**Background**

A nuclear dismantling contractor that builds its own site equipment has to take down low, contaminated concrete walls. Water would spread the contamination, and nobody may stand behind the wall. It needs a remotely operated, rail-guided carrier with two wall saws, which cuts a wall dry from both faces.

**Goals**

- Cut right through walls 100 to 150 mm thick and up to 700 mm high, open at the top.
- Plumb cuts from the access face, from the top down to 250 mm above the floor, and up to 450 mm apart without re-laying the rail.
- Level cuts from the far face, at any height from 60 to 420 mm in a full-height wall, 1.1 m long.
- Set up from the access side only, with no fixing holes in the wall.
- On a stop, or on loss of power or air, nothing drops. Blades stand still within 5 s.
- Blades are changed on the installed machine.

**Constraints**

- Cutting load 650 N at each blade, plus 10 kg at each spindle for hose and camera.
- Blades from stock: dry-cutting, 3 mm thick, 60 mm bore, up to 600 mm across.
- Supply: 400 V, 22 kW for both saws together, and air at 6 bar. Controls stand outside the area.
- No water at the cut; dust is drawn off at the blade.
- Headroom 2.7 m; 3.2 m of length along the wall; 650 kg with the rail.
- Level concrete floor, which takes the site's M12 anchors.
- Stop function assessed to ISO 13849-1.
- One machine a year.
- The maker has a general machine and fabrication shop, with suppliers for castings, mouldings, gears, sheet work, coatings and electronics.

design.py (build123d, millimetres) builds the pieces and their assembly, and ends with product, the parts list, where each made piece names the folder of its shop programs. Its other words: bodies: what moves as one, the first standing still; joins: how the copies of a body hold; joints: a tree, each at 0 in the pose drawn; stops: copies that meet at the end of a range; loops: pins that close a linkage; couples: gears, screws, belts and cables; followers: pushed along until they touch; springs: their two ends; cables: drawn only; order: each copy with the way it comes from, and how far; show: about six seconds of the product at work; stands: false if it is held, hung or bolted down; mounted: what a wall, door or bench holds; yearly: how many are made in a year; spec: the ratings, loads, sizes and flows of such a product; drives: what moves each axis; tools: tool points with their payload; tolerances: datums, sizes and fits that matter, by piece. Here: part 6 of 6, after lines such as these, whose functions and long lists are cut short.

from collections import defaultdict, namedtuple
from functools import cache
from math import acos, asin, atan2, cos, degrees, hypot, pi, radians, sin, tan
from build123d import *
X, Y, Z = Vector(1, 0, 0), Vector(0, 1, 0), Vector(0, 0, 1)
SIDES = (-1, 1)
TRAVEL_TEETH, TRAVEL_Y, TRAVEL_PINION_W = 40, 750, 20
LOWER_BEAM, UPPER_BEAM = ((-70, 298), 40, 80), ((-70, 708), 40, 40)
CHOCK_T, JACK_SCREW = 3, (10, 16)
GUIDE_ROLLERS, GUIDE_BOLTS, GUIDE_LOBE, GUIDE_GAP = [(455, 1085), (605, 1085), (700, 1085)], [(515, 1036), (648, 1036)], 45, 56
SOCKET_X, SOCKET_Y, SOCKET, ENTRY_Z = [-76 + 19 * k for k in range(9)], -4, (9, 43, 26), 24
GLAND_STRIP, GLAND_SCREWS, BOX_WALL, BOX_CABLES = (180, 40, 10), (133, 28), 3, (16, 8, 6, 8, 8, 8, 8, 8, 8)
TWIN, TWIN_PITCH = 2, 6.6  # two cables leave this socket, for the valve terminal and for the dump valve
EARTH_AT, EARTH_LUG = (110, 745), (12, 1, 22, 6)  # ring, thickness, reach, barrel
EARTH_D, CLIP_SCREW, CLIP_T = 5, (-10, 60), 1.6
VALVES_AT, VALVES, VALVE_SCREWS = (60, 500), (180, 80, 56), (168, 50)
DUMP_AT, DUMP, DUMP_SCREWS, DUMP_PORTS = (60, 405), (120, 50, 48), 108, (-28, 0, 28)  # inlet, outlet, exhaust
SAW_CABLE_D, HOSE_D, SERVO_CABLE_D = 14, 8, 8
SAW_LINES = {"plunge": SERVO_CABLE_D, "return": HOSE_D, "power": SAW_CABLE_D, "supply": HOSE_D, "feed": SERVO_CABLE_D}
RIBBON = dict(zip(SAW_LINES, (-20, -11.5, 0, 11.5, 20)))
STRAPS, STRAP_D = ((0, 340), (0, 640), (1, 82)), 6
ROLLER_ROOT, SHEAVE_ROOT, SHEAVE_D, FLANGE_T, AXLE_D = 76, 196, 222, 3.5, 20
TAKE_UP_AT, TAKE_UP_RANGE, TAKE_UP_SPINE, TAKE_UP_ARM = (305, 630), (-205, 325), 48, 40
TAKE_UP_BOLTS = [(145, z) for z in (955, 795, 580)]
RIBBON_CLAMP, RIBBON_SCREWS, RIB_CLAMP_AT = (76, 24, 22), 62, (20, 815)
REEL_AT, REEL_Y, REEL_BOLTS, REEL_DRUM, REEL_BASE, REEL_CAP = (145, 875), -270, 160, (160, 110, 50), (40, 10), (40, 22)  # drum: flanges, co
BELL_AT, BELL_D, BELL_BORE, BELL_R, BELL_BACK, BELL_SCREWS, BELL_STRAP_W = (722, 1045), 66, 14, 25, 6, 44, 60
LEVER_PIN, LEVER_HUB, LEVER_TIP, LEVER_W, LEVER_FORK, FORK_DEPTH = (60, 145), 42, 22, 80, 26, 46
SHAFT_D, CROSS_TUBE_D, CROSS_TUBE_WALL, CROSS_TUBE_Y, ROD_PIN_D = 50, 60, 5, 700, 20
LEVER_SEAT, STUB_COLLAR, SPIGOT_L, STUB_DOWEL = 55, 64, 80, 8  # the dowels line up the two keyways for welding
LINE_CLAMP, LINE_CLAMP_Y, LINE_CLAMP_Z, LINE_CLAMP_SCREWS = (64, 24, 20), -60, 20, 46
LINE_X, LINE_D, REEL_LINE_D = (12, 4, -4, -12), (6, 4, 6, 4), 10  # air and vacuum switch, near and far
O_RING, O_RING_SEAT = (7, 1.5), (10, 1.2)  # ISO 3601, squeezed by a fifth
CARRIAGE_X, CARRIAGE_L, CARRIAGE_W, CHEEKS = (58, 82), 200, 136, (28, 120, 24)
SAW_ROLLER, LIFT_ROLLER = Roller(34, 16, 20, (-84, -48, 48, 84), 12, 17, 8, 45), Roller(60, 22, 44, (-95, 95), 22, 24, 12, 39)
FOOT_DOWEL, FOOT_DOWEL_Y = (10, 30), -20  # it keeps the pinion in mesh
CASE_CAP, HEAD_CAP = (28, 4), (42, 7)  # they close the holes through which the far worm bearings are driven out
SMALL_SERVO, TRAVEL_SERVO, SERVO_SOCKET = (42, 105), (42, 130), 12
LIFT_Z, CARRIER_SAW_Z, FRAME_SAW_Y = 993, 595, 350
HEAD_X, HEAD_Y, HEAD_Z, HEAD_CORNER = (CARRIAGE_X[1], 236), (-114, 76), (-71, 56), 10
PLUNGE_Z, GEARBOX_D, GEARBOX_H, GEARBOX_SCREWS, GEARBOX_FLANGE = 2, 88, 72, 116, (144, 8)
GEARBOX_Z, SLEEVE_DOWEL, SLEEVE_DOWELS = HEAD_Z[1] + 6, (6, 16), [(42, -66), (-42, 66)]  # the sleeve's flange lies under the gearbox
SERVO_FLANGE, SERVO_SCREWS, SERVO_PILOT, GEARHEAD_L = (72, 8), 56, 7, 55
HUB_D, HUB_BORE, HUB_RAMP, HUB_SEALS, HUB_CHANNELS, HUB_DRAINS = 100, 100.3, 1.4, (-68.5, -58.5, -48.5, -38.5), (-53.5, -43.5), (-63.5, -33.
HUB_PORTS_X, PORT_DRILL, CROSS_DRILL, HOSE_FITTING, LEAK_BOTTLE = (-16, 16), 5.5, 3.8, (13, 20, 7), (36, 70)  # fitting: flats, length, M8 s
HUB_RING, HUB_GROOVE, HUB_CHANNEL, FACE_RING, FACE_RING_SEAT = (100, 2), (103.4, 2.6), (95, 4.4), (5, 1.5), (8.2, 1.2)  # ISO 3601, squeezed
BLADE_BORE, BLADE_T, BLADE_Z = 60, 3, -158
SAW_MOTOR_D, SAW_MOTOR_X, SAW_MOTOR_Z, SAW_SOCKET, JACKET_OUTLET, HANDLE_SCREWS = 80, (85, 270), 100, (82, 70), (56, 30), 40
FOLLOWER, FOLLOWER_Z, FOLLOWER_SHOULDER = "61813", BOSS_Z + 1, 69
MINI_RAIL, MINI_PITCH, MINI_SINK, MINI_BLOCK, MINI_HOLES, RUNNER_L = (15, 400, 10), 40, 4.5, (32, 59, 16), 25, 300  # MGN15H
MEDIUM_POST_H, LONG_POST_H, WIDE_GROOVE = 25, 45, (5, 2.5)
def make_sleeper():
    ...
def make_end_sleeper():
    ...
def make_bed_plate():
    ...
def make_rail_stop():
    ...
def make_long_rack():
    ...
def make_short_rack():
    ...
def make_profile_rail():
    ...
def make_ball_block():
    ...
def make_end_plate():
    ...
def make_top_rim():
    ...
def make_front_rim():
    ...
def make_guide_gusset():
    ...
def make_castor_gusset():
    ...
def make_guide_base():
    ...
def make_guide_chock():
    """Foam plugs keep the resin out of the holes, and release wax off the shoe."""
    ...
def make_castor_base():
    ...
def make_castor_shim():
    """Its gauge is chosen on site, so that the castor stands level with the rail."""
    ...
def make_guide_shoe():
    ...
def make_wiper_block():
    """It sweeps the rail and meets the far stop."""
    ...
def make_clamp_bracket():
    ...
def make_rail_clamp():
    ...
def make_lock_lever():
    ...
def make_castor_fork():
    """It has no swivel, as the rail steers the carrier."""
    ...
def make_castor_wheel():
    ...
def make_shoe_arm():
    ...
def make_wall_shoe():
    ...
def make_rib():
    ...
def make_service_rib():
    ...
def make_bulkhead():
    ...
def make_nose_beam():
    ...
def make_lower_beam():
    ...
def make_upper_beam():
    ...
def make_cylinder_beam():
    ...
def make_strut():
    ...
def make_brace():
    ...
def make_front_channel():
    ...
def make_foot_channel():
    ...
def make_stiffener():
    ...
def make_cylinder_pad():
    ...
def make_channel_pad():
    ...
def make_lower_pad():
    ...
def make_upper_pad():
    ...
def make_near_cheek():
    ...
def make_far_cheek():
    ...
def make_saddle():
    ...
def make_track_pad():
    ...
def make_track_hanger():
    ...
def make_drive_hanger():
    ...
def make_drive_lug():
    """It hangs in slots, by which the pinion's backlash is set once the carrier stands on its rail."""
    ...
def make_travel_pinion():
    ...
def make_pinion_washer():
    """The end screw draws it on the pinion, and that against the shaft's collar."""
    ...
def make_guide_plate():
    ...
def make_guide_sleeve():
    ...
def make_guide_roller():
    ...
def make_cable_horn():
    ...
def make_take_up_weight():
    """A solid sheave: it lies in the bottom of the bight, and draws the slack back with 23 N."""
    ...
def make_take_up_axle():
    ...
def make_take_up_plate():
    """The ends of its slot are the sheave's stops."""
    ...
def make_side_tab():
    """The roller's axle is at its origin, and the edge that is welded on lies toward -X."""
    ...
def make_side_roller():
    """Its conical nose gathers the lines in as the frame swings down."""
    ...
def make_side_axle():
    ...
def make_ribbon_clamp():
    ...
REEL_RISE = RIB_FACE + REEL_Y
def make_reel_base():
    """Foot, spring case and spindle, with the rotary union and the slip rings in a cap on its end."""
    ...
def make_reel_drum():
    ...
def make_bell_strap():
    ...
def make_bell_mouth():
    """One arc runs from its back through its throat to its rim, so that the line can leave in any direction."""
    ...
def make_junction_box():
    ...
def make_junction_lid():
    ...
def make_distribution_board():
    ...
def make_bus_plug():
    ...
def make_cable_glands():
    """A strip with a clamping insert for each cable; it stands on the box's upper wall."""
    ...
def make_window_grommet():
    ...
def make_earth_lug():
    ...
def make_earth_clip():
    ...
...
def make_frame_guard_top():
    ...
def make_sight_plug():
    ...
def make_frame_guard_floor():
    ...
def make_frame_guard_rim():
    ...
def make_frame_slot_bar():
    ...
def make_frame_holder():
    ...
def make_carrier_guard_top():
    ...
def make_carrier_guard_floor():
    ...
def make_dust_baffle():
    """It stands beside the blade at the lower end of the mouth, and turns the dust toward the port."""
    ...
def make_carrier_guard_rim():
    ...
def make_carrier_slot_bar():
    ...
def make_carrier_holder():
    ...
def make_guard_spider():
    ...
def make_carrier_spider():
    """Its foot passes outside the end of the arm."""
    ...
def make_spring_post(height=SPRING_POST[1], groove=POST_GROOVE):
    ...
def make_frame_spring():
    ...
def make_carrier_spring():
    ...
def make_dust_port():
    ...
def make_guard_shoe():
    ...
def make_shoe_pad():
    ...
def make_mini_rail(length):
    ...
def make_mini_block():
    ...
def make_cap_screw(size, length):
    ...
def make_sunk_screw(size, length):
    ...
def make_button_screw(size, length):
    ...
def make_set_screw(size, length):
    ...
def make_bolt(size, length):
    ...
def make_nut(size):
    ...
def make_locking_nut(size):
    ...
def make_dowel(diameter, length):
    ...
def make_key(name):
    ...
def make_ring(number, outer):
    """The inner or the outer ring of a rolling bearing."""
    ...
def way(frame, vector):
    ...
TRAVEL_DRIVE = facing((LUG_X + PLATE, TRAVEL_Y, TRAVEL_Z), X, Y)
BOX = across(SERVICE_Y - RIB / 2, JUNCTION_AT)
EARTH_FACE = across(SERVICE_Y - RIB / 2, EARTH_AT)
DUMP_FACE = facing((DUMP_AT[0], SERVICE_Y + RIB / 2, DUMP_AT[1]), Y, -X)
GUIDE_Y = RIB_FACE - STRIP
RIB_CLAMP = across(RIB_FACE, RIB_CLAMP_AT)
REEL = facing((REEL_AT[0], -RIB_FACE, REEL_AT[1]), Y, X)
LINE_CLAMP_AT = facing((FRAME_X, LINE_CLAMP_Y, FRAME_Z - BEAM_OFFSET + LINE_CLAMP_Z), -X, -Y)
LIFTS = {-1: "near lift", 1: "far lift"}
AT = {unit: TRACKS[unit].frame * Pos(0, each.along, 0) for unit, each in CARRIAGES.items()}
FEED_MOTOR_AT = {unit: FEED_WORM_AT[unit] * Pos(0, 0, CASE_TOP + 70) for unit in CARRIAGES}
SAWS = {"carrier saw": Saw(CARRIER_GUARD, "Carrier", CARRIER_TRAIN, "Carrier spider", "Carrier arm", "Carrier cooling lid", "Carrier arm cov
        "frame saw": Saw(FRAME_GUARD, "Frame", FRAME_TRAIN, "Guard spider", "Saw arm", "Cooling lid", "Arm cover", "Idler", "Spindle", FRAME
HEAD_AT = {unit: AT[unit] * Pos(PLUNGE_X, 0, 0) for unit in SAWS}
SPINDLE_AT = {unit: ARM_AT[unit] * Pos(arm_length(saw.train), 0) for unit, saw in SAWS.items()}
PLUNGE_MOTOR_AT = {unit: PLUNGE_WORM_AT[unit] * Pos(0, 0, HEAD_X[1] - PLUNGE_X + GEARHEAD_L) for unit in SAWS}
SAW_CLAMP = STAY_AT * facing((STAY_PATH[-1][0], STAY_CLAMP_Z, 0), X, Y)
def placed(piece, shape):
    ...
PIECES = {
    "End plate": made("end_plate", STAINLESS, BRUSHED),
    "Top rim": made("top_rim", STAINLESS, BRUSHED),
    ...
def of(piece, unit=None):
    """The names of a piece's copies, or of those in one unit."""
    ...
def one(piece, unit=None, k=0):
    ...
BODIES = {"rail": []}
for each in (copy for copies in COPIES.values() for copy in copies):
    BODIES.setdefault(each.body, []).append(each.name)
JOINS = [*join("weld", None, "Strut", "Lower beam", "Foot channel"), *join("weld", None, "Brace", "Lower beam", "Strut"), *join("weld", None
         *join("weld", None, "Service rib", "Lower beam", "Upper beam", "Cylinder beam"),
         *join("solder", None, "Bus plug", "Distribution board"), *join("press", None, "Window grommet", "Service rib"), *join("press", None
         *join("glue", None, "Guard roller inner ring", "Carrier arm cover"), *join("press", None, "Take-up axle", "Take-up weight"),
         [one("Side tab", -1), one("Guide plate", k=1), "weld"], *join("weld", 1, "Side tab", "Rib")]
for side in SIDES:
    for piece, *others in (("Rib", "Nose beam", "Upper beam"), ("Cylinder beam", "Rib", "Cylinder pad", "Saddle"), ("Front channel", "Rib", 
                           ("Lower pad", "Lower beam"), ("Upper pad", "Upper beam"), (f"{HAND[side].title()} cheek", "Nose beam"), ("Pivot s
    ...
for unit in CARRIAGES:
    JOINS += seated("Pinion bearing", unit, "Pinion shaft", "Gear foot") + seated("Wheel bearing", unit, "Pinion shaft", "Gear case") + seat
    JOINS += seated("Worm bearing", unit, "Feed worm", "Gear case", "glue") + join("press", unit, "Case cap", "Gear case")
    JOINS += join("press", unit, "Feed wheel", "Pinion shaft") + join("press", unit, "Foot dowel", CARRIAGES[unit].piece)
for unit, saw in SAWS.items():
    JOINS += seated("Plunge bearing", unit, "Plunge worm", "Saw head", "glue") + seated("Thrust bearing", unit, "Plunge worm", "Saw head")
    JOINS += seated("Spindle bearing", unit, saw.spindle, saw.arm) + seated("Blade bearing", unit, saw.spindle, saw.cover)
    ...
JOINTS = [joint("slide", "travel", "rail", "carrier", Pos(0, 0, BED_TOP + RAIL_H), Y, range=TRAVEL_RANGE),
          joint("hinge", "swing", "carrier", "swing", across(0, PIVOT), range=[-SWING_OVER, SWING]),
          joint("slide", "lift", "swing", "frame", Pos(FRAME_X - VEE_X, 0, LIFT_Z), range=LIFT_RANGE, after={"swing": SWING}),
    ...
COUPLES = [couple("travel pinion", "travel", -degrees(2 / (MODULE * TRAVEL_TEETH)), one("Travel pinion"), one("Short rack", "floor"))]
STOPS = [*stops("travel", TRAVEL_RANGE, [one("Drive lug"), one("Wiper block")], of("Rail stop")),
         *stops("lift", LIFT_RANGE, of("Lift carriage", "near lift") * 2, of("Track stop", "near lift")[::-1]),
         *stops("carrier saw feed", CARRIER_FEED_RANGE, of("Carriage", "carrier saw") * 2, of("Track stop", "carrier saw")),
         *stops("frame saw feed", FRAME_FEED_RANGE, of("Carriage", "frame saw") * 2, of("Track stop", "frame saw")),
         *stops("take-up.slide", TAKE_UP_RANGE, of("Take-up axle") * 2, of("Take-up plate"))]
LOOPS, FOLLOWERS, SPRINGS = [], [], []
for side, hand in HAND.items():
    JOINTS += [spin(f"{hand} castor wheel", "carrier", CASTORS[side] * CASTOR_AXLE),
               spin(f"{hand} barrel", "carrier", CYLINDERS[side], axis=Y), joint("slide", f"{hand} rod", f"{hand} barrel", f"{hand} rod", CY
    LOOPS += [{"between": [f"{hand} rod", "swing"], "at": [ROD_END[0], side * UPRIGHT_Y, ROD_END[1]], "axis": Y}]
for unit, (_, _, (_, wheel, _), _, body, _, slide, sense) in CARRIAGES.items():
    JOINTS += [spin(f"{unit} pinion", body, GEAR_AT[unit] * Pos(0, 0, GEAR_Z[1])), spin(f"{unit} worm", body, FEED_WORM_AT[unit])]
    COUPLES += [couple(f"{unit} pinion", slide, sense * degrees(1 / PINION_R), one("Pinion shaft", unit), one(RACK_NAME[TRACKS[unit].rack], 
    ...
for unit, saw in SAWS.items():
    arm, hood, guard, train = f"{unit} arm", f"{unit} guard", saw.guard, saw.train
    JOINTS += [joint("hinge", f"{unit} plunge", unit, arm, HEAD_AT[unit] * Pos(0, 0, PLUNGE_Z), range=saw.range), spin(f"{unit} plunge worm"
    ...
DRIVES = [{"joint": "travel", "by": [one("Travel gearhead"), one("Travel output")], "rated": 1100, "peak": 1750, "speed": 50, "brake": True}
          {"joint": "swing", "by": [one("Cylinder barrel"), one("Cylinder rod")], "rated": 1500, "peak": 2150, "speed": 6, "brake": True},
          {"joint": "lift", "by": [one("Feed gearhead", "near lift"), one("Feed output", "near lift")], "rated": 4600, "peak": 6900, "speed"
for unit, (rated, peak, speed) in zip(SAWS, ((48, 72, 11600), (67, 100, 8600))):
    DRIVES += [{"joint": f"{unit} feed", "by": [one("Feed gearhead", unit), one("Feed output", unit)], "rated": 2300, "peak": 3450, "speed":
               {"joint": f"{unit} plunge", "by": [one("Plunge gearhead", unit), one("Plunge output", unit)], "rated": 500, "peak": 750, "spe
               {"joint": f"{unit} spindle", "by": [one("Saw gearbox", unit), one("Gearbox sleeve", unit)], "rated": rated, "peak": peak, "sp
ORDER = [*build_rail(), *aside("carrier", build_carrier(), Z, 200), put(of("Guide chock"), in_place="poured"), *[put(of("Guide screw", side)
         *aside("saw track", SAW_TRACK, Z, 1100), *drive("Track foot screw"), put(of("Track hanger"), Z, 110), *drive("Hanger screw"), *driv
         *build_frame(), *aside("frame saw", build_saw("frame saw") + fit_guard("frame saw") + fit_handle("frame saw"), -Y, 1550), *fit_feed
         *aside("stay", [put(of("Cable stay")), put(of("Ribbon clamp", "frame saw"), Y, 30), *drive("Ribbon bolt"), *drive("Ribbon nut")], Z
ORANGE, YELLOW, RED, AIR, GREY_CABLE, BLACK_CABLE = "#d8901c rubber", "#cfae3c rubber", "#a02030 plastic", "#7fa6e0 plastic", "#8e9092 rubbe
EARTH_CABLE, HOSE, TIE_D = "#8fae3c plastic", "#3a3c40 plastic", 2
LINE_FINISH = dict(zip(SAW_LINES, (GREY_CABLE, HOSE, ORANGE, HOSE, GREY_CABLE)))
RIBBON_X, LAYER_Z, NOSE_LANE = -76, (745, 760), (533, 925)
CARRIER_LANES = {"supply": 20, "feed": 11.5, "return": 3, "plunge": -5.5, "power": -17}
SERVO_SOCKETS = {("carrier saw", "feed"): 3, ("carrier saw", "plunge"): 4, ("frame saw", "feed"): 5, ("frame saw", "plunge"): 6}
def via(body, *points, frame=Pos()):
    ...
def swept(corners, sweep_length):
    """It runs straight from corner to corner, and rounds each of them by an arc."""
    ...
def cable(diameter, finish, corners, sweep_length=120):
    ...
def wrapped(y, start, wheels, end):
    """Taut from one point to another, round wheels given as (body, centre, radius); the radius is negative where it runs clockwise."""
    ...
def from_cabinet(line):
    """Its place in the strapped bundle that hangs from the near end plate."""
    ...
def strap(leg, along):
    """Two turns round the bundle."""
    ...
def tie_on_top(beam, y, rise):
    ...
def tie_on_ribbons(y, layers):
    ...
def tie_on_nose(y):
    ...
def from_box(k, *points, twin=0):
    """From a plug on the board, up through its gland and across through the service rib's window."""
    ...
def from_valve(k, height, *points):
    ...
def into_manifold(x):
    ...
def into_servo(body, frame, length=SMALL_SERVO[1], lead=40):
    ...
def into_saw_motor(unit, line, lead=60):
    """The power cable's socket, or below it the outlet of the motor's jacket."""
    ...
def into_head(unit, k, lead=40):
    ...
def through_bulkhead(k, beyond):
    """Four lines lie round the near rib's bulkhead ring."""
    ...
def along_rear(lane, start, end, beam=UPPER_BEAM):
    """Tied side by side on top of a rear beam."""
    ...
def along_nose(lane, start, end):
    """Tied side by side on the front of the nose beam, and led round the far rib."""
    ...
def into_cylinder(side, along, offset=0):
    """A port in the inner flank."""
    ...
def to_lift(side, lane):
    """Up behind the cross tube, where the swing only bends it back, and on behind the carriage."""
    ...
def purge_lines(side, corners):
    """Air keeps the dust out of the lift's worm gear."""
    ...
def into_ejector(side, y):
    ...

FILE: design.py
def reel_line():
    """One air tube and the ejectors' cores in a sheath: from the drum through the bell-mouth to a moulded breakout over the clamp on the lower beam."""
    (x, z), radius = BELL_AT, BELL_R + REEL_LINE_D / 2
    wheels = [("carrier", REEL_AT, -(REEL_DRUM[1] + REEL_LINE_D) / 2), ("carrier", (x + BELL_BACK, z - BELL_BORE / 2 - BELL_R), -radius)]
    through = wrapped(REEL_Y, (REEL_AT[0] + 200, REEL_AT[1] - 30), wheels, (BREAKOUT.X, BREAKOUT.Z))
    return {"d": REEL_LINE_D, "finish": GREY_CABLE, "through": through + [("frame", BREAKOUT + Z * BREAKOUT_L, -Z)]}


def into_reel(k):
    return via("carrier", *[(REEL_CAP[0] / 2 + lead, 0, REEL_RISE + REEL_DRUM[2] / 2 + 7 + 9 * k) for lead in (125 - 13 * k, 0)], frame=REEL)


BREAKOUT, BREAKOUT_L = (LINE_CLAMP_AT * Pos(0, 0, LINE_CLAMP[2] / 2)).position + Z * 80, 35


def vacuum_line(k, side):
    """Air and cores for each ejector, from the breakout through the clamp."""
    x, at, z = (LINE_CLAMP_AT * Pos(LINE_X[k], 0, LINE_CLAMP[2] / 2)).position
    start = BREAKOUT + Y * (at - BREAKOUT.Y) * 0.4
    run = [(800, at - 130, 215 + 9 * k)] if side < 0 else [(800, at + 60, 203), (785, 60 + 10 * k, 420 + 10 * (k - 2)), (788, 310 + 10 * k, 330)]
    return via("frame", start, (x, at, z + 30), (x, at, z - 45), *run) + into_ejector(side, 12 * (k % 2) - 6)


def onto_upper_beam(unit, line, x, z):
    """A servo cable comes from the box, and the other lines from the cabinet, over the near cylinder."""
    if (unit, line) in SERVO_SOCKETS:
        k = SERVO_SOCKETS[unit, line]
        y = -590 + 12 * k
        return from_box(k, (BOX.position.X + SOCKET_X[k], y, 755 + 10 * k), (x, y + 20, 755 + 10 * k), (x, y + 110, z))
    return from_cabinet(f"{unit} {line}") + via("carrier", (x + 30, -740, z + 165), (x, -590, z))


def carrier_saw_line(line):
    """Three go in a loop that lies beside the saw and opens as it runs down; the supply hose and the feed servo's cable arch over to it."""
    unit, x, z = "carrier saw", RIBBON_X + CARRIER_LANES[line], LAYER_Z[1]
    ends = {"supply": into_head(unit, 1), "feed": into_servo(unit, FEED_MOTOR_AT[unit]), "power": into_saw_motor(unit, "power"), "return": into_saw_motor(unit, "return")}
    end = ends[line][1:] if line in ends else into_servo(unit, PLUNGE_MOTOR_AT[unit], lead=33)
    y = end[0][1].Y if line in ends else 168
    if line in ("supply", "feed"):
        loop = via("carrier", (x, y - 90, z), (x + 20, y, z + 60), (60, y, 930), (end[0][1].X, y, 930))
    else:
        loop = via("carrier", (x, y, z), (250, y, z)) + via(unit, (250, y, CARRIER_SAW_Z), *[(110, y, CARRIER_SAW_Z), (-36, y, 490), (-36, 60, 490)] * (line == "plunge"))
    return cable(SAW_LINES[line], LINE_FINISH[line], onto_upper_beam(unit, line, x, z) + loop + end, 56)

def frame_saw_line(line):
    """From clamp to clamp the five run as a ribbon, which makes a quarter twist ahead of each."""
    unit, offset, diameter, half, lift = "frame saw", RIBBON[line], SAW_LINES[line], RIBBON_CLAMP[1] / 2, RIBBON_CLAMP[2] / 2
    x, z, roller = RIBBON_X + offset, LAYER_Z[0], -(ROLLER_ROOT + diameter) / 2
    fixed = onto_upper_beam(unit, line, x, z) + via("carrier", (x, 200 - offset / 3, z)) + via("carrier", (offset, z - RIB_CLAMP_AT[1], lift), (offset, half, lift), frame=RIB_CLAMP)
    wheels = [("carrier", TAKE_UP_BOLTS[0], roller), ("take-up", TAKE_UP_AT, (SHEAVE_ROOT + diameter) / 2), *[("carrier", at, roller) for at in GUIDE_ROLLERS[:2]]]
    ribbon = wrapped(GUIDE_Y - GUIDE_GAP / 2 + offset, (RIB_CLAMP_AT[0] + 30, RIB_CLAMP_AT[1] + 30), wheels, (830, 540))
    _, leaving, heading = ribbon[-1]
    ends = {"plunge": via(unit, (1065, 314, 470), (1120, 250, 400), (1290, 200, 250)) + into_servo(unit, PLUNGE_MOTOR_AT[unit], lead=42),
            "return": via(unit, (1065, 314, 478.5)) + into_saw_motor(unit, line, 105),
            "power": via(unit, (1070, 314, 490)) + into_saw_motor(unit, line, 50),
            "supply": via(unit, (1075, 314, 501.5), (1075, 440, 501.5), (1020, 500, 380)) + into_head(unit, 1, 54),
            "feed": via(unit, (1075, 314, 510), (1075, 470, 510), (880, 570, 480)) + into_servo(unit, FEED_MOTOR_AT[unit], lead=60)}
    on_saw = via(unit, (offset, -half, lift), frame=SAW_CLAMP) + ends[line]
    through = swept(fixed, 58) + ribbon + [("carrier", leaving + heading * 80, heading)] + swept(on_saw, 50)
    return {"d": diameter, "finish": LINE_FINISH[line], "through": through}


def tether_ring(unit, y):
    """A wire loop on a lift carriage's cheek, to which a lifting tether is clipped."""
    cheek, (low, _, _) = -CARRIAGE_W / 2, CHEEKS
    return cable(4, "black plastic", via("swing", (low + 24, y, cheek), (low + 24, y, cheek - 30), (low - 34, y, cheek - 30), (low - 34, y, cheek - 6), (low + 6, y, cheek - 6), (low + 6, y, cheek), frame=AT[unit]), 12)


def head_hoses(unit):
    """From the head's outlet to the gearbox's jacket, and from the lower drain to the bottle."""
    (x, y, _), (low, high), inlet = HEAD_PORTS[0], HUB_DRAINS, HEAD_Y[0] - LEAK_BOTTLE[1] / 2
    jacket = via(unit, (x, GEARBOX_D / 2 - 3, SAW_MOTOR_Z), (x, y + HOSE_FITTING[1] + 40, SAW_MOTOR_Z), frame=HEAD_AT[unit]) + into_head(unit, 0)
    drain = via(unit, (0, HEAD_Y[0] - HOSE_FITTING[1], low), (0, inlet - 56, low), (56, inlet - 56, low + 10), (56, inlet, high), (LEAK_BOTTLE[0] / 2, inlet, high), frame=HEAD_AT[unit])
    return [cable(HOSE_D, HOSE, corners, 40) for corners in (jacket, drain)]


def dump_tube(x):
    """Between the dump valve and the manifold above it."""
    return cable(10, AIR, via("carrier", (x, DUMP[1] / 2, 19), (x, VALVES_AT[1] - DUMP_AT[1] - VALVES[1] / 2, 19), frame=DUMP_FACE))


CYLINDER_PORTS = ((8, AIR, -258, 0), (8, AIR, 63, 0), (6, AIR, 145, 0), (5, BLACK_CABLE, -258, 30))  # cap side, rod side, rod lock, transducer
# Supply, from the cabinet outside the hot area, with its PLC, two inverters limited to 22 kW together and a two-channel stop relay that is reset by hand after a stop or a power cut:
#   2 x 400 V, 20 A rated and fused at 25 A, 0 to 600 Hz: one orange drag-chain cable, 4 x 2.5 mm2, from each inverter to its saw motor, with the thermal protector's pair.
#   Coolant, water with 25 % of inhibited glycol: two 8 x 6 hoses for each saw close a loop through head, arm, gearbox and motor, which takes about 2.5 bar at 2 l/min
#     with 10 m to the cabinet. It carries 2.2 kW to the chiller and warms by 17 K; it reaches the arm first, whose 350 to 550 W leave the spindle about 25 K above it.
#     A flow switch stops the saw. No water reaches the blades.
#   Earth, 6 mm2: from the cabinet, in the core of the bundle, to its own screw on the service rib.
#   48 V, 40 A fuse and two contactors: the yellow cable's two 6 mm2 cores to the board's bolted terminals J10 and J11. All seven servos take 28 A rated and 56 A
#     at their peaks. Each has a 10 A fuse on the board for its 1 mm2 cores and 12 A plug, and its own driver, brake output and encoder.
#   24 V 4 A, with its own return: yellow cable to J1, through the board's fuse, for the servos' logic and brakes and for the valve terminal, which gets no 48 V.
#   Two stop lines, 24 V, pulsed and watched for cross faults: yellow cable to J1, and on to the two torque-off inputs of each servo and, from J3, to the two coils
#     of the dump valve. The pendant's stop button opens both and the contactors. Either line vents the cylinders' valves and the rod locks, whatever the PLC,
#     the bus or a stuck valve does; the rod locks and the servos' brakes close by their springs. The ejectors and the purge air are in the manifold's other zone,
#     and keep their air. The inverters brake the blades into their resistors within 3 s, and then lose torque too (stop category 1).
#   Field bus: yellow cable to J1 and on to J2 travel, J3 valve terminal, J4 and J5 carrier saw, J6 and J7 frame saw, J8 and J9 lift.
#   Valve terminal: outputs for both cylinders, rod locks, the purge air and each ejector's supply and blow-off valves; inputs for two transducers, two vacuum
#     switches and the dump valve's monitors. The swing stays locked until both switches show that the plates have been blown off.
#   Air, 6 bar: one blue tube in, and one that leads the exhaust out of the hot area.
CABLES = [
    *[route(line) for route in (frame_saw_line, carrier_saw_line) for line in SAW_LINES],
    cable(BOX_CABLES[0], YELLOW, from_cabinet("trunk") + via("carrier", (-6, -640, 890), (-6, -627, 740)) + from_box(0), 65),
    cable(10, AIR, from_cabinet("air") + via("carrier", (4, -700, 905), (-10, -576, 915)) + into_manifold(70), 65),
    cable(10, AIR, from_cabinet("exhaust") + via("carrier", (10, -700, 882), (4, -576, 882)) + into_manifold(56), 65),
    cable(EARTH_D, EARTH_CABLE, from_cabinet("earth") + via("carrier", (-20, -700, 925)) + via("carrier", *[(0, EARTH_LUG[2] + lead, EARTH_LUG[3] / 2) for lead in (140, 0)], frame=EARTH_FACE), 65),
    cable(8, BLACK_CABLE, from_box(1, (-20, -530, 620), (-75, -520, 520)) + along_rear(2, -490, 635, LOWER_BEAM) + via("carrier", (120, 705, 345), (197, TRAVEL_Y, 230))
          + into_servo("carrier", TRAVEL_DRIVE * Pos(0, 0, GEARHEAD_L), TRAVEL_SERVO[1]), 40),
    cable(6, BLACK_CABLE, from_box(TWIN, twin=-1) + into_manifold(28)[1:]),
    cable(6, BLACK_CABLE, from_box(TWIN, (-42, -572, 600), twin=1) + via("carrier", *[(DUMP[0] / 2 + lead, 0, 19) for lead in (42, -13)], frame=DUMP_FACE), 35), *[dump_tube(x) for x in DUMP_PORTS],
    cable(8, GREY_CABLE, from_box(7, (127, -555, 820), (420, -500, 850), (575, -490, 880)) + to_lift(-1, 0) + into_servo("swing", FEED_MOTOR_AT["near lift"], lead=35)),
    cable(8, GREY_CABLE, from_box(8, (146, -545, 765)) + through_bulkhead(3, -285) + via("carrier", (545, -280, 870)) + along_nose(0, -215, 420) + to_lift(1, 0) + into_servo("swing", FEED_MOTOR_AT["far lift"], lead=35)),
    *[strap(*place) for place in STRAPS], *[tether_ring(unit, side * (CHEEKS[1] / 2 - 6)) for unit in LIFTS.values() for side in SIDES], *[hose for unit in SAWS for hose in head_hoses(unit)],
    *[cable(6, finish, from_valve(2 + k, 770 + 9 * k) + through_bulkhead(1 + k, -238 + 9 * k) + into_reel(k), 45) for k, finish in enumerate((AIR, BLACK_CABLE))],
    reel_line(), cable(16, BLACK_CABLE, via("frame", BREAKOUT + Z * BREAKOUT_L, BREAKOUT)),
    *[cable(diameter, (GREY_CABLE, BLACK_CABLE)[k % 2], vacuum_line(k, SIDES[k // 2]), 59) for k, diameter in enumerate(LINE_D)],
    *[tie_on_ribbons(y, layers) for y, layers in ((-290, 2), (-30, 2), (175, 1))], *[tie_on_top(LOWER_BEAM, y, 10.5) for y in (-300, 100, 500)], *[tie_on_nose(y) for y in (-120, 58)],
    *purge_lines(-1, from_valve(0, 755, (300, -620, 765), (420, -700, 770), (490, -695, 840), (575, -660, 890), (585, -600, 1010)) + via("swing", (735, -575, 1140))),
    *purge_lines(1, from_valve(1, 750) + through_bulkhead(0, -297) + via("carrier", (556, -295, 875)) + along_nose(1, -225, 430) + to_lift(1, 1)),
]
for k, (diameter, finish, along, offset) in enumerate(CYLINDER_PORTS):
    height = 880 + 14 * k
    CABLES += [cable(diameter, finish, from_valve(6 + k, height, (30 + 45 * k + max(along, 0), -635, height + 20)) + into_cylinder(-1, along, offset), 60),
               cable(diameter, finish, from_valve(10 + k, 755 + 9 * k) + along_rear(k, -420 + 9 * k, 470 + 12 * k) + via("carrier", (20, 560 + 12 * k, 775 + 9 * k))
                     + via("carrier", *([(330 - 50 * k, 590 + 12 * k, 770), (480 - 50 * k, 630, 800 + 20 * k)] if along > 0 else [])) + into_cylinder(1, along, offset), 60)]


if __name__ == "__main__":
    assembly = Compound(children=[
        *placed("End plate", make_end_plate()),  # End plate
        *placed("Top rim", make_top_rim()),  # Top rim
        *placed("Front rim", make_front_rim()),  # Front rim
        *placed("Guide gusset", make_guide_gusset()),  # Guide gusset
        *placed("Castor gusset", make_castor_gusset()),  # Castor gusset
        *placed("Guide base", make_guide_base()),  # Guide base
        *placed("Castor base", make_castor_base()),  # Castor base
        *placed("Castor shim", make_castor_shim()),  # Castor shim
        *placed("Wall shoe", make_wall_shoe()),  # Wall shoe
        *placed("Nose beam", make_nose_beam()),  # Nose beam
        *placed("Lower beam", make_lower_beam()),  # Lower beam
        *placed("Upper beam", make_upper_beam()),  # Upper beam
        *placed("Cylinder beam", make_cylinder_beam()),  # Cylinder beam
        *placed("Strut", make_strut()),  # Strut
        *placed("Brace", make_brace()),  # Brace
        *placed("Front channel", make_front_channel()),  # Front channel
        *placed("Foot channel", make_foot_channel()),  # Foot channel
        *placed("Stiffener", make_stiffener()),  # Stiffener
        *placed("Cylinder pad", make_cylinder_pad()),  # Cylinder pad
        *placed("Channel pad", make_channel_pad()),  # Channel pad
        *placed("Lower pad", make_lower_pad()),  # Lower pad
        *placed("Upper pad", make_upper_pad()),  # Upper pad
        *placed("Near cheek", make_near_cheek()),  # Near cheek
        *placed("Far cheek", make_far_cheek()),  # Far cheek
        *placed("Saddle", make_saddle()),  # Saddle
        *placed("Track pad", make_track_pad()),  # Track pad
        *placed("Drive lug", make_drive_lug()),  # Drive lug
        *placed("Drive hanger", make_drive_hanger()),  # Drive hanger
        *placed("Pinion washer", make_pinion_washer()),  # Pinion washer
        *placed("Guide sleeve", make_guide_sleeve()),  # Guide sleeve
        *placed("Cross tube", make_cross_tube()),  # Cross tube
        *placed("Pivot stub", make_pivot_stub()),  # Pivot stub
        *placed("Vacuum post", make_vacuum_post()),  # Vacuum post
        *placed("Rib", make_rib()),  # Rib
        *placed("Service rib", make_service_rib()),  # Service rib
        *placed("Guide plate", make_guide_plate()),  # Guide plate
        *placed("Take-up plate", make_take_up_plate()),  # Take-up plate
        *placed("Side tab", make_side_tab()),  # Side tab
        *placed("Bell strap", make_bell_strap()),  # Bell strap
        *placed("Cable stay", make_cable_stay()),  # Cable stay
        *placed("Guard spider", make_guard_spider()),  # Guard spider
        *placed("Carrier spider", make_carrier_spider()),  # Carrier spider
        *placed("Frame spring", make_frame_spring()),  # Frame spring
        *placed("Carrier spring", make_carrier_spring()),  # Carrier spring
        *placed("Worm shim", make_worm_shim()),  # Worm shim
        *placed("Spindle shim", make_spindle_shim()),  # Spindle shim
        *placed("Bed plate", make_bed_plate()),  # Bed plate
        *placed("Sleeper", make_sleeper()),  # Sleeper
        *placed("End sleeper", make_end_sleeper()),  # End sleeper
        *placed("Rail stop", make_rail_stop()),  # Rail stop
        *placed("Track stop", make_track_stop()),  # Track stop
        *placed("Long rack", make_long_rack()),  # Long rack
        *placed("Short rack", make_short_rack()),  # Short rack
        *placed("Pivot housing", make_pivot_housing()),  # Pivot housing
        *placed("Shaft spacer", make_shaft_spacer()),  # Shaft spacer
        *placed("Inner flange", make_inner_flange()),  # Inner flange
        *placed("Outer flange", make_outer_flange()),  # Outer flange
        *placed("Idler pin", make_idler_pin()),  # Idler pin
        *placed("Plunge hub", make_plunge_hub()),  # Plunge hub
        *placed("Travel pinion", make_travel_pinion()),  # Travel pinion
        *placed("Pinion shaft", make_pinion_shaft()),  # Pinion shaft
        *placed("Feed worm", make_feed_worm()),  # Feed worm
        *placed("Plunge worm", make_plunge_worm()),  # Plunge worm
        *placed("Drive shaft", make_drive_shaft()),  # Drive shaft
        *placed("Idler", make_idler()),  # Idler
        *placed("Spindle", make_spindle()),  # Spindle
        *placed("Carrier idler", make_carrier_idler()),  # Carrier idler
        *placed("Carrier spindle", make_carrier_spindle()),  # Carrier spindle
        *placed("Pivot sleeve", make_pivot_sleeve()),  # Pivot sleeve
        *placed("Take-up axle", make_take_up_axle()),  # Take-up axle
        *placed("Wiper block", make_wiper_block()),  # Wiper block
        *placed("Clamp bracket", make_clamp_bracket()),  # Clamp bracket
        *placed("Shoe arm", make_shoe_arm()),  # Shoe arm
        *placed("Bulkhead", make_bulkhead()),  # Bulkhead
        *placed("Track hanger", make_track_hanger()),  # Track hanger
        *placed("Swing lever", make_swing_lever()),  # Swing lever
        *placed("Trunnion block", make_trunnion_block()),  # Trunnion block
        *placed("Corner connector", make_corner_connector()),  # Corner connector
        *placed("Gear foot", make_gear_foot()),  # Gear foot
        *placed("Saw head", make_saw_head()),  # Saw head
        *placed("Bearing sleeve", make_bearing_sleeve()),  # Bearing sleeve
        *placed("Guide shoe", make_guide_shoe()),  # Guide shoe
        *placed("Carriage", make_carriage()),  # Carriage
        *placed("Lift carriage", make_lift_carriage()),  # Lift carriage
        *placed("Purge strap", make_purge_strap()),  # Purge strap
        *placed("Motor handle", make_motor_handle()),  # Motor handle
        *placed("Take-up weight", make_take_up_weight()),  # Take-up weight
        *placed("Vacuum plate", make_vacuum_plate()),  # Vacuum plate
        *placed("Gear case", make_gear_case()),  # Gear case
        *placed("Saw arm", make_saw_arm()),  # Saw arm
        *placed("Arm cover", make_arm_cover()),  # Arm cover
        *placed("Carrier arm", make_carrier_arm()),  # Carrier arm
        *placed("Carrier arm cover", make_carrier_arm_cover()),  # Carrier arm cover
        *placed("Cooling lid", make_cooling_lid()),  # Cooling lid
        *placed("Carrier cooling lid", make_carrier_cooling_lid()),  # Carrier cooling lid
        *placed("Guard shoe", make_guard_shoe()),  # Guard shoe
        *placed("Guard lug", make_guard_lug()),  # Guard lug
        *placed("Dust baffle", make_dust_baffle()),  # Dust baffle
        *placed("Dust port", make_dust_port()),  # Dust port
        *placed("Frame holder", make_frame_holder()),  # Frame holder
        *placed("Carrier holder", make_carrier_holder()),  # Carrier holder
        *placed("Upright", make_upright()),  # Upright
        *placed("Cross beam", make_cross_beam()),  # Cross beam
        *placed("Carrier track", make_carrier_track()),  # Carrier track
        *placed("Frame guard top", make_frame_guard_top()),  # Frame guard top
        *placed("Frame guard floor", make_frame_guard_floor()),  # Frame guard floor
        *placed("Frame guard rim", make_frame_guard_rim()),  # Frame guard rim
        *placed("Carrier guard top", make_carrier_guard_top()),  # Carrier guard top
        *placed("Carrier guard floor", make_carrier_guard_floor()),  # Carrier guard floor
        *placed("Carrier guard rim", make_carrier_guard_rim()),  # Carrier guard rim
        *placed("Frame slot bar", make_frame_slot_bar()),  # Frame slot bar
        *placed("Carrier slot bar", make_carrier_slot_bar()),  # Carrier slot bar
        *placed("Cable horn", make_cable_horn()),  # Cable horn
        *placed("Guide roller", make_guide_roller()),  # Guide roller
        *placed("Side roller", make_side_roller()),  # Side roller
        *placed("Bell-mouth", make_bell_mouth()),  # Bell-mouth
        *placed("Vacuum seal", make_vacuum_seal()),  # Vacuum seal
        *placed("Shoe pad", make_shoe_pad()),  # Shoe pad
        *placed("Distribution board", make_distribution_board()),  # Distribution board
        *placed("Rail screw", make_cap_screw(6, 20)),  # Rail screw
        *placed("Rail stop screw", make_cap_screw(6, 40)),  # Rail stop screw
        *placed("Floor rack screw", make_cap_screw(5, 16)),  # Floor rack screw
        *placed("Block screw", make_cap_screw(8, 25)),  # Block screw
        *placed("Guide screw", make_cap_screw(8, 25)),  # Guide screw
        *placed("Wiper screw", make_cap_screw(6, 30)),  # Wiper screw
        *placed("Bracket screw", make_cap_screw(6, 40)),  # Bracket screw
        *placed("Clamp screw", make_cap_screw(6, 60)),  # Clamp screw
        *placed("End plate screw", make_cap_screw(8, 20)),  # End plate screw
        *placed("Castor screw", make_cap_screw(10, 25)),  # Castor screw
        *placed("Shoe arm screw", make_cap_screw(10, 30)),  # Shoe arm screw
        *placed("Wall shoe screw", make_cap_screw(6, 70)),  # Wall shoe screw
        *placed("Bulkhead screw", make_cap_screw(5, 16)),  # Bulkhead screw
        *placed("Hanger screw", make_cap_screw(8, 30)),  # Hanger screw
        *placed("Track top screw", make_cap_screw(6, 45)),  # Track top screw
        *placed("Track foot screw", make_cap_screw(6, 16)),  # Track foot screw
        *placed("Travel drive screw", make_cap_screw(5, 16)),  # Travel drive screw
        *placed("Pinion screw", make_cap_screw(5, 12)),  # Pinion screw
        *placed("Lug screw", make_cap_screw(8, 20)),  # Lug screw
        *placed("Guide bolt", make_cap_screw(8, 80)),  # Guide bolt
        *placed("Roller bolt", make_cap_screw(8, 75)),  # Roller bolt
        *placed("Ribbon screw", make_cap_screw(5, 30)),  # Ribbon screw
        *placed("Ribbon bolt", make_cap_screw(5, 35)),  # Ribbon bolt
        *placed("Stay screw", make_cap_screw(6, 16)),  # Stay screw
        *placed("Reel screw", make_cap_screw(8, 16)),  # Reel screw
        *placed("Strap screw", make_cap_screw(8, 20)),  # Strap screw
        *placed("Bell screw", make_cap_screw(5, 16)),  # Bell screw
        *placed("Earth screw", make_cap_screw(6, 8)),  # Earth screw
        *placed("Clip screw", make_cap_screw(5, 8)),  # Clip screw
        *placed("Horn screw", make_cap_screw(4, 12)),  # Horn screw
        *placed("Junction screw", make_cap_screw(5, 8)),  # Junction screw
        *placed("Board screw", make_cap_screw(3, 8)),  # Board screw
        *placed("Lid screw", make_cap_screw(4, 20)),  # Lid screw
        *placed("Gland screw", make_cap_screw(4, 16)),  # Gland screw
        *placed("Valve screw", make_cap_screw(5, 12)),  # Valve screw
        *placed("Trunnion screw", make_cap_screw(10, 30)),  # Trunnion screw
        *placed("Rack screw", make_cap_screw(5, 12)),  # Rack screw
        *placed("Track stop screw", make_cap_screw(5, 25)),  # Track stop screw
        *placed("Beam screw", make_cap_screw(6, 35)),  # Beam screw
        *placed("Vacuum plate screw", make_cap_screw(6, 20)),  # Vacuum plate screw
        *placed("Ejector screw", make_cap_screw(4, 40)),  # Ejector screw
        *placed("Line clamp screw", make_cap_screw(6, 30)),  # Line clamp screw
        *placed("Carriage screw", make_cap_screw(8, 25)),  # Carriage screw
        *placed("Roller screw", make_cap_screw(8, 45)),  # Roller screw
        *placed("Case screw", make_cap_screw(5, 40)),  # Case screw
        *placed("Foot screw", make_cap_screw(8, 60)),  # Foot screw
        *placed("Feed motor screw", make_cap_screw(4, 20)),  # Feed motor screw
        *placed("Purge screw", make_cap_screw(4, 10)),  # Purge screw
        *placed("Plunge motor screw", make_cap_screw(5, 16)),  # Plunge motor screw
        *placed("Hub screw", make_cap_screw(8, 20)),  # Hub screw
        *placed("Gearbox screw", make_cap_screw(8, 30)),  # Gearbox screw
        *placed("Handle screw", make_cap_screw(5, 16)),  # Handle screw
        *placed("Holder screw", make_cap_screw(6, 25)),  # Holder screw
        *placed("Mini block screw", make_cap_screw(3, 20)),  # Mini block screw
        *placed("Guard block screw", make_cap_screw(3, 8)),  # Guard block screw
        *placed("Frame rail screw", make_cap_screw(3, 10)),  # Frame rail screw
        *placed("Carrier rail screw", make_cap_screw(3, 10)),  # Carrier rail screw
        *placed("Bed screw", make_sunk_screw(8, 20)),  # Bed screw
        *placed("Housing screw", make_sunk_screw(8, 25)),  # Housing screw
        *placed("Cover screw", make_sunk_screw(5, 25)),  # Cover screw
        *placed("Plug screw", make_sunk_screw(6, 20)),  # Plug screw
        *placed("Floor screw", make_sunk_screw(4, 12)),  # Floor screw
        *placed("Bar screw", make_button_screw(4, 10)),  # Bar screw
        *placed("Baffle screw", make_button_screw(5, 12)),  # Baffle screw
        *placed("Blade bolt", make_bolt(12, 25)),  # Blade bolt
        *placed("Jack screw", make_set_screw(*JACK_SCREW)),  # Jack screw
        *placed("Wall shoe nut", make_nut(6)),  # Wall shoe nut
        *placed("Guide nut", make_nut(8)),  # Guide nut
        *placed("Bond nut", make_nut(8)),  # Bond nut
        *placed("Gland nut", make_nut(4)),  # Gland nut
        *placed("Ribbon nut", make_nut(5)),  # Ribbon nut
        *placed("Post nut", make_nut(10)),  # Post nut
        *placed("Lift nut", make_locking_nut(12)),  # Lift nut
        *placed("Foot dowel", make_dowel(*FOOT_DOWEL)),  # Foot dowel
        *placed("Ejector seal", make_o_ring(*O_RING)),  # Ejector seal
        *placed("Hub seal", make_o_ring(*HUB_RING)),  # Hub seal
        *placed("Coolant seal", make_o_ring(*FACE_RING)),  # Coolant seal
        *placed("Rod pin", make_dowel(ROD_PIN_D, LEVER_W)),  # Rod pin
        *placed("Plug dowel", make_dowel(8, 65)),  # Plug dowel
        *placed("Stub dowel", make_dowel(STUB_DOWEL, CROSS_TUBE_D)),  # Stub dowel
        *placed("Sleeve dowel", make_dowel(*SLEEVE_DOWEL)),  # Sleeve dowel
        *placed("Pivot key", make_key("16x10x63")),  # Pivot key
        *placed("Feed key", make_key("6x6x16")),  # Feed key
        *placed("Hub key", make_key("14x9x36")),  # Hub key
        *placed("Drive key", make_key("6x6x22")),  # Drive key
        *placed("Spindle key", make_key("8x7x18")),  # Spindle key
        *placed("Feed wheel", make_feed_wheel()),  # Feed wheel
        *placed("Plunge wheel", make_plunge_wheel()),  # Plunge wheel
        *placed("Pinion bearing inner ring", make_ring("6005", False)),  # Pinion bearing inner ring
        *placed("Pinion bearing outer ring", make_ring("6005", True)),  # Pinion bearing outer ring
        *placed("Wheel bearing inner ring", make_ring("6003", False)),  # Wheel bearing inner ring
        *placed("Wheel bearing outer ring", make_ring("6003", True)),  # Wheel bearing outer ring
        *placed("Worm bearing inner ring", make_ring("6003", False)),  # Worm bearing inner ring
        *placed("Worm bearing outer ring", make_ring("6003", True)),  # Worm bearing outer ring
        *placed("Input bearing inner ring", make_ring("6203", False)),  # Input bearing inner ring
        *placed("Input bearing outer ring", make_ring("6203", True)),  # Input bearing outer ring
        *placed("Drive bearing inner ring", make_ring("6004", False)),  # Drive bearing inner ring
        *placed("Drive bearing outer ring", make_ring("6004", True)),  # Drive bearing outer ring
        *placed("Idler bearing inner ring", make_ring("NUP303", False)),  # Idler bearing inner ring
        *placed("Idler bearing outer ring", make_ring("NUP303", True)),  # Idler bearing outer ring
        *placed("Hub bearing inner ring", make_ring("6010", False)),  # Hub bearing inner ring
        *placed("Hub bearing outer ring", make_ring("6010", True)),  # Hub bearing outer ring
        *placed("Plunge bearing inner ring", make_ring("32005", False)),  # Plunge bearing inner ring
        *placed("Plunge bearing outer ring", make_ring("32005", True)),  # Plunge bearing outer ring
        *placed("Thrust bearing inner ring", make_ring("30205", False)),  # Thrust bearing inner ring
        *placed("Thrust bearing outer ring", make_ring("30205", True)),  # Thrust bearing outer ring
        *placed("Spindle bearing inner ring", make_ring("32005", False)),  # Spindle bearing inner ring
        *placed("Spindle bearing outer ring", make_ring("32005", True)),  # Spindle bearing outer ring
        *placed("Blade bearing inner ring", make_ring("32006", False)),  # Blade bearing inner ring
        *placed("Blade bearing outer ring", make_ring("32006", True)),  # Blade bearing outer ring
        *placed("Guard roller inner ring", make_ring(FOLLOWER, False)),  # Guard roller inner ring
        *placed("Guard roller outer ring", make_ring(FOLLOWER, True)),  # Guard roller outer ring
        *placed("Profile rail", make_profile_rail()),  # Profile rail
        *placed("Ball block", make_ball_block()),  # Ball block
        *placed("Guide chock", make_guide_chock()),  # Guide chock
        *placed("Rail clamp", make_rail_clamp()),  # Rail clamp
        *placed("Lock lever", make_lock_lever()),  # Lock lever
        *placed("Castor fork", make_castor_fork()),  # Castor fork
        *placed("Castor wheel", make_castor_wheel()),  # Castor wheel
        *placed("Travel gearhead", make_servo_gearhead()),  # Travel gearhead
        *placed("Travel servo", make_travel_servo()),  # Travel servo
        *placed("Travel output", make_travel_output()),  # Travel output
        *placed("Feed gearhead", make_feed_gearhead()),  # Feed gearhead
        *placed("Feed servo", make_small_servo()),  # Feed servo
        *placed("Feed output", make_feed_output()),  # Feed output
        *placed("Plunge gearhead", make_servo_gearhead()),  # Plunge gearhead
        *placed("Plunge servo", make_small_servo()),  # Plunge servo
        *placed("Plunge output", make_servo_output()),  # Plunge output
        *placed("Saw motor", make_saw_motor()),  # Saw motor
        *placed("Saw gearbox", make_saw_gearbox()),  # Saw gearbox
        *placed("Gearbox sleeve", make_gearbox_sleeve()),  # Gearbox sleeve
        *placed("Cylinder barrel", make_cylinder_barrel()),  # Cylinder barrel
        *placed("Cylinder rod", make_cylinder_rod()),  # Cylinder rod
        *placed("Pivot ball", make_pivot_ball()),  # Pivot ball
        *placed("Pivot race", make_pivot_race()),  # Pivot race
        *placed("Trunnion bush", make_trunnion_bush()),  # Trunnion bush
        *placed("Roller bush", make_roller_bush()),  # Roller bush
        *placed("Vee roller", make_vee_roller(SAW_ROLLER)),  # Vee roller
        *placed("Lift stud", make_lift_stud()),  # Lift stud
        *placed("Lift roller", make_vee_roller(LIFT_ROLLER)),  # Lift roller
        *placed("Junction box", make_junction_box()),  # Junction box
        *placed("Junction lid", make_junction_lid()),  # Junction lid
        *placed("Bus plug", make_bus_plug()),  # Bus plug
        *placed("Valve terminal", make_valve_terminal()),  # Valve terminal
        *placed("Dump valve", make_dump_valve()),  # Dump valve
        *placed("Bonded seal", make_bonded_seal()),  # Bonded seal
        *placed("Ejector", make_ejector()),  # Ejector
        *placed("Purge regulator", make_purge_regulator()),  # Purge regulator
        *placed("Lock nut", make_lock_nut()),  # Lock nut
        *placed("Shaft seal", make_shaft_seal()),  # Shaft seal
        *placed("Case cap", make_end_cap(*CASE_CAP)),  # Case cap
        *placed("Sight plug", make_sight_plug()),  # Sight plug
        *placed("Head cap", make_end_cap(*HEAD_CAP)),  # Head cap
        *placed("Frame blade", make_frame_blade()),  # Frame blade
        *placed("Carrier blade", make_carrier_blade()),  # Carrier blade
        *placed("Cable glands", make_cable_glands()),  # Cable glands
        *placed("Window grommet", make_window_grommet()),  # Window grommet
        *placed("Earth lug", make_earth_lug()),  # Earth lug
        *placed("Purge fitting", make_purge_fitting()),  # Purge fitting
        *placed("Coolant fitting", make_coolant_fitting()),  # Coolant fitting
        *placed("Leak bottle", make_leak_bottle()),  # Leak bottle
        *placed("Case plug", make_case_plug()),  # Case plug
        *placed("Earth clip", make_earth_clip()),  # Earth clip
        *placed("Line clamp", make_line_clamp()),  # Line clamp
        *placed("Side axle", make_side_axle()),  # Side axle
        *placed("Ribbon clamp", make_ribbon_clamp()),  # Ribbon clamp
        *placed("Reel base", make_reel_base()),  # Reel base
        *placed("Reel drum", make_reel_drum()),  # Reel drum
        *placed("Mini rail", make_mini_rail(MINI_RAIL[1])),  # Mini rail
        *placed("Mini block", make_mini_block()),  # Mini block
        *placed("Guard rail", make_mini_rail(RUNNER_L)),  # Guard rail
        *placed("Guard block", make_mini_block()),  # Guard block
        *placed("Spring post", make_spring_post()),  # Spring post
        *placed("Medium spring post", make_spring_post(MEDIUM_POST_H, WIDE_GROOVE)),  # Medium spring post
        *placed("Long spring post", make_spring_post(LONG_POST_H, WIDE_GROOVE)),  # Long spring post
    ])

product = {
    "name": "Rail carrier with a swinging track frame and two wall saws",
    "yearly": 1,
    "pieces": PIECES,
    "bodies": BODIES,
    "joins": JOINS,
    "joints": JOINTS,
    "stops": STOPS,
    "loops": LOOPS,
    "followers": FOLLOWERS,
    "springs": SPRINGS,
    "couples": COUPLES,
    "drives": DRIVES,
    # The wall is 100 to 150 thick and 700 high, with its far face at X 745. Each saw cuts right through it: the carrier saw plumb, to X 754, from its top down to Z 210,
    # and the frame saw level, to X 530, at Z 39 to 463. Two plumb cuts, a travel apart, and one level cut free a block.
    # The payload proper is the two saws, which are drawn; 10 kg more at each spindle allows for a dust hose and a camera.
    "tools": [{"on": one(saw.spindle), "at": (SPINDLE_AT[unit] * Pos(0, 0, BLADE_Z)).position, "payload_kg": 10} for unit, saw in SAWS.items()],
    "cables": CABLES,
    "order": ORDER,
    "tolerances": {"together": [["Saw head", "Bearing sleeve"]]},
    "show": [{"move": {"swing": 90, "travel": 150, "take-up.slide": -75}, "seconds": 1},
             {"move": {"lift": 300, "travel": 400, "take-up.slide": -170}, "seconds": 0.7},
             {"move": {"swing": 0, "take-up.slide": -130}, "seconds": 0.9},
             {"move": {"carrier saw plunge": -101, "carrier saw feed": 45, "carrier saw spindle": -720}, "seconds": 0.7, "steady": True},
             {"move": {"carrier saw feed": -320, "frame saw plunge": -130, "carrier saw spindle": -1800, "frame saw spindle": -720}, "seconds": 0.9, "steady": True},
             {"move": {"carrier saw feed": 0, "frame saw feed": -100, "take-up.slide": -120, "carrier saw spindle": -2520, "frame saw spindle": -1440}, "seconds": 0.6, "steady": True},
             {"move": {"carrier saw plunge": 0, "frame saw feed": -200, "take-up.slide": -100, "carrier saw spindle": -2880, "frame saw spindle": -1800}, "seconds": 0.5, "steady": True},
             {"move": {"frame saw feed": -850, "take-up.slide": 175, "frame saw spindle": -2880}, "seconds": 1.2, "steady": True},
             {"move": {"frame saw plunge": 0, "frame saw spindle": -3240}, "seconds": 0.5, "steady": True}],
    "stands": False,  # The rail takes up to 3.3 kN of uplift into the floor's anchors.
    "mounted": of("Sleeper") + of("End sleeper"),
    "spec": {"grams": 527000, "volts": 400, "watts": 22000,
             "loads": [{"on": one(saw.spindle), "newtons": 650, "way": way(AT[unit], -Y), "at": (SPINDLE_AT[unit] * Pos(0, 0, BLADE_Z)).position} for unit, saw in SAWS.items()]},
}
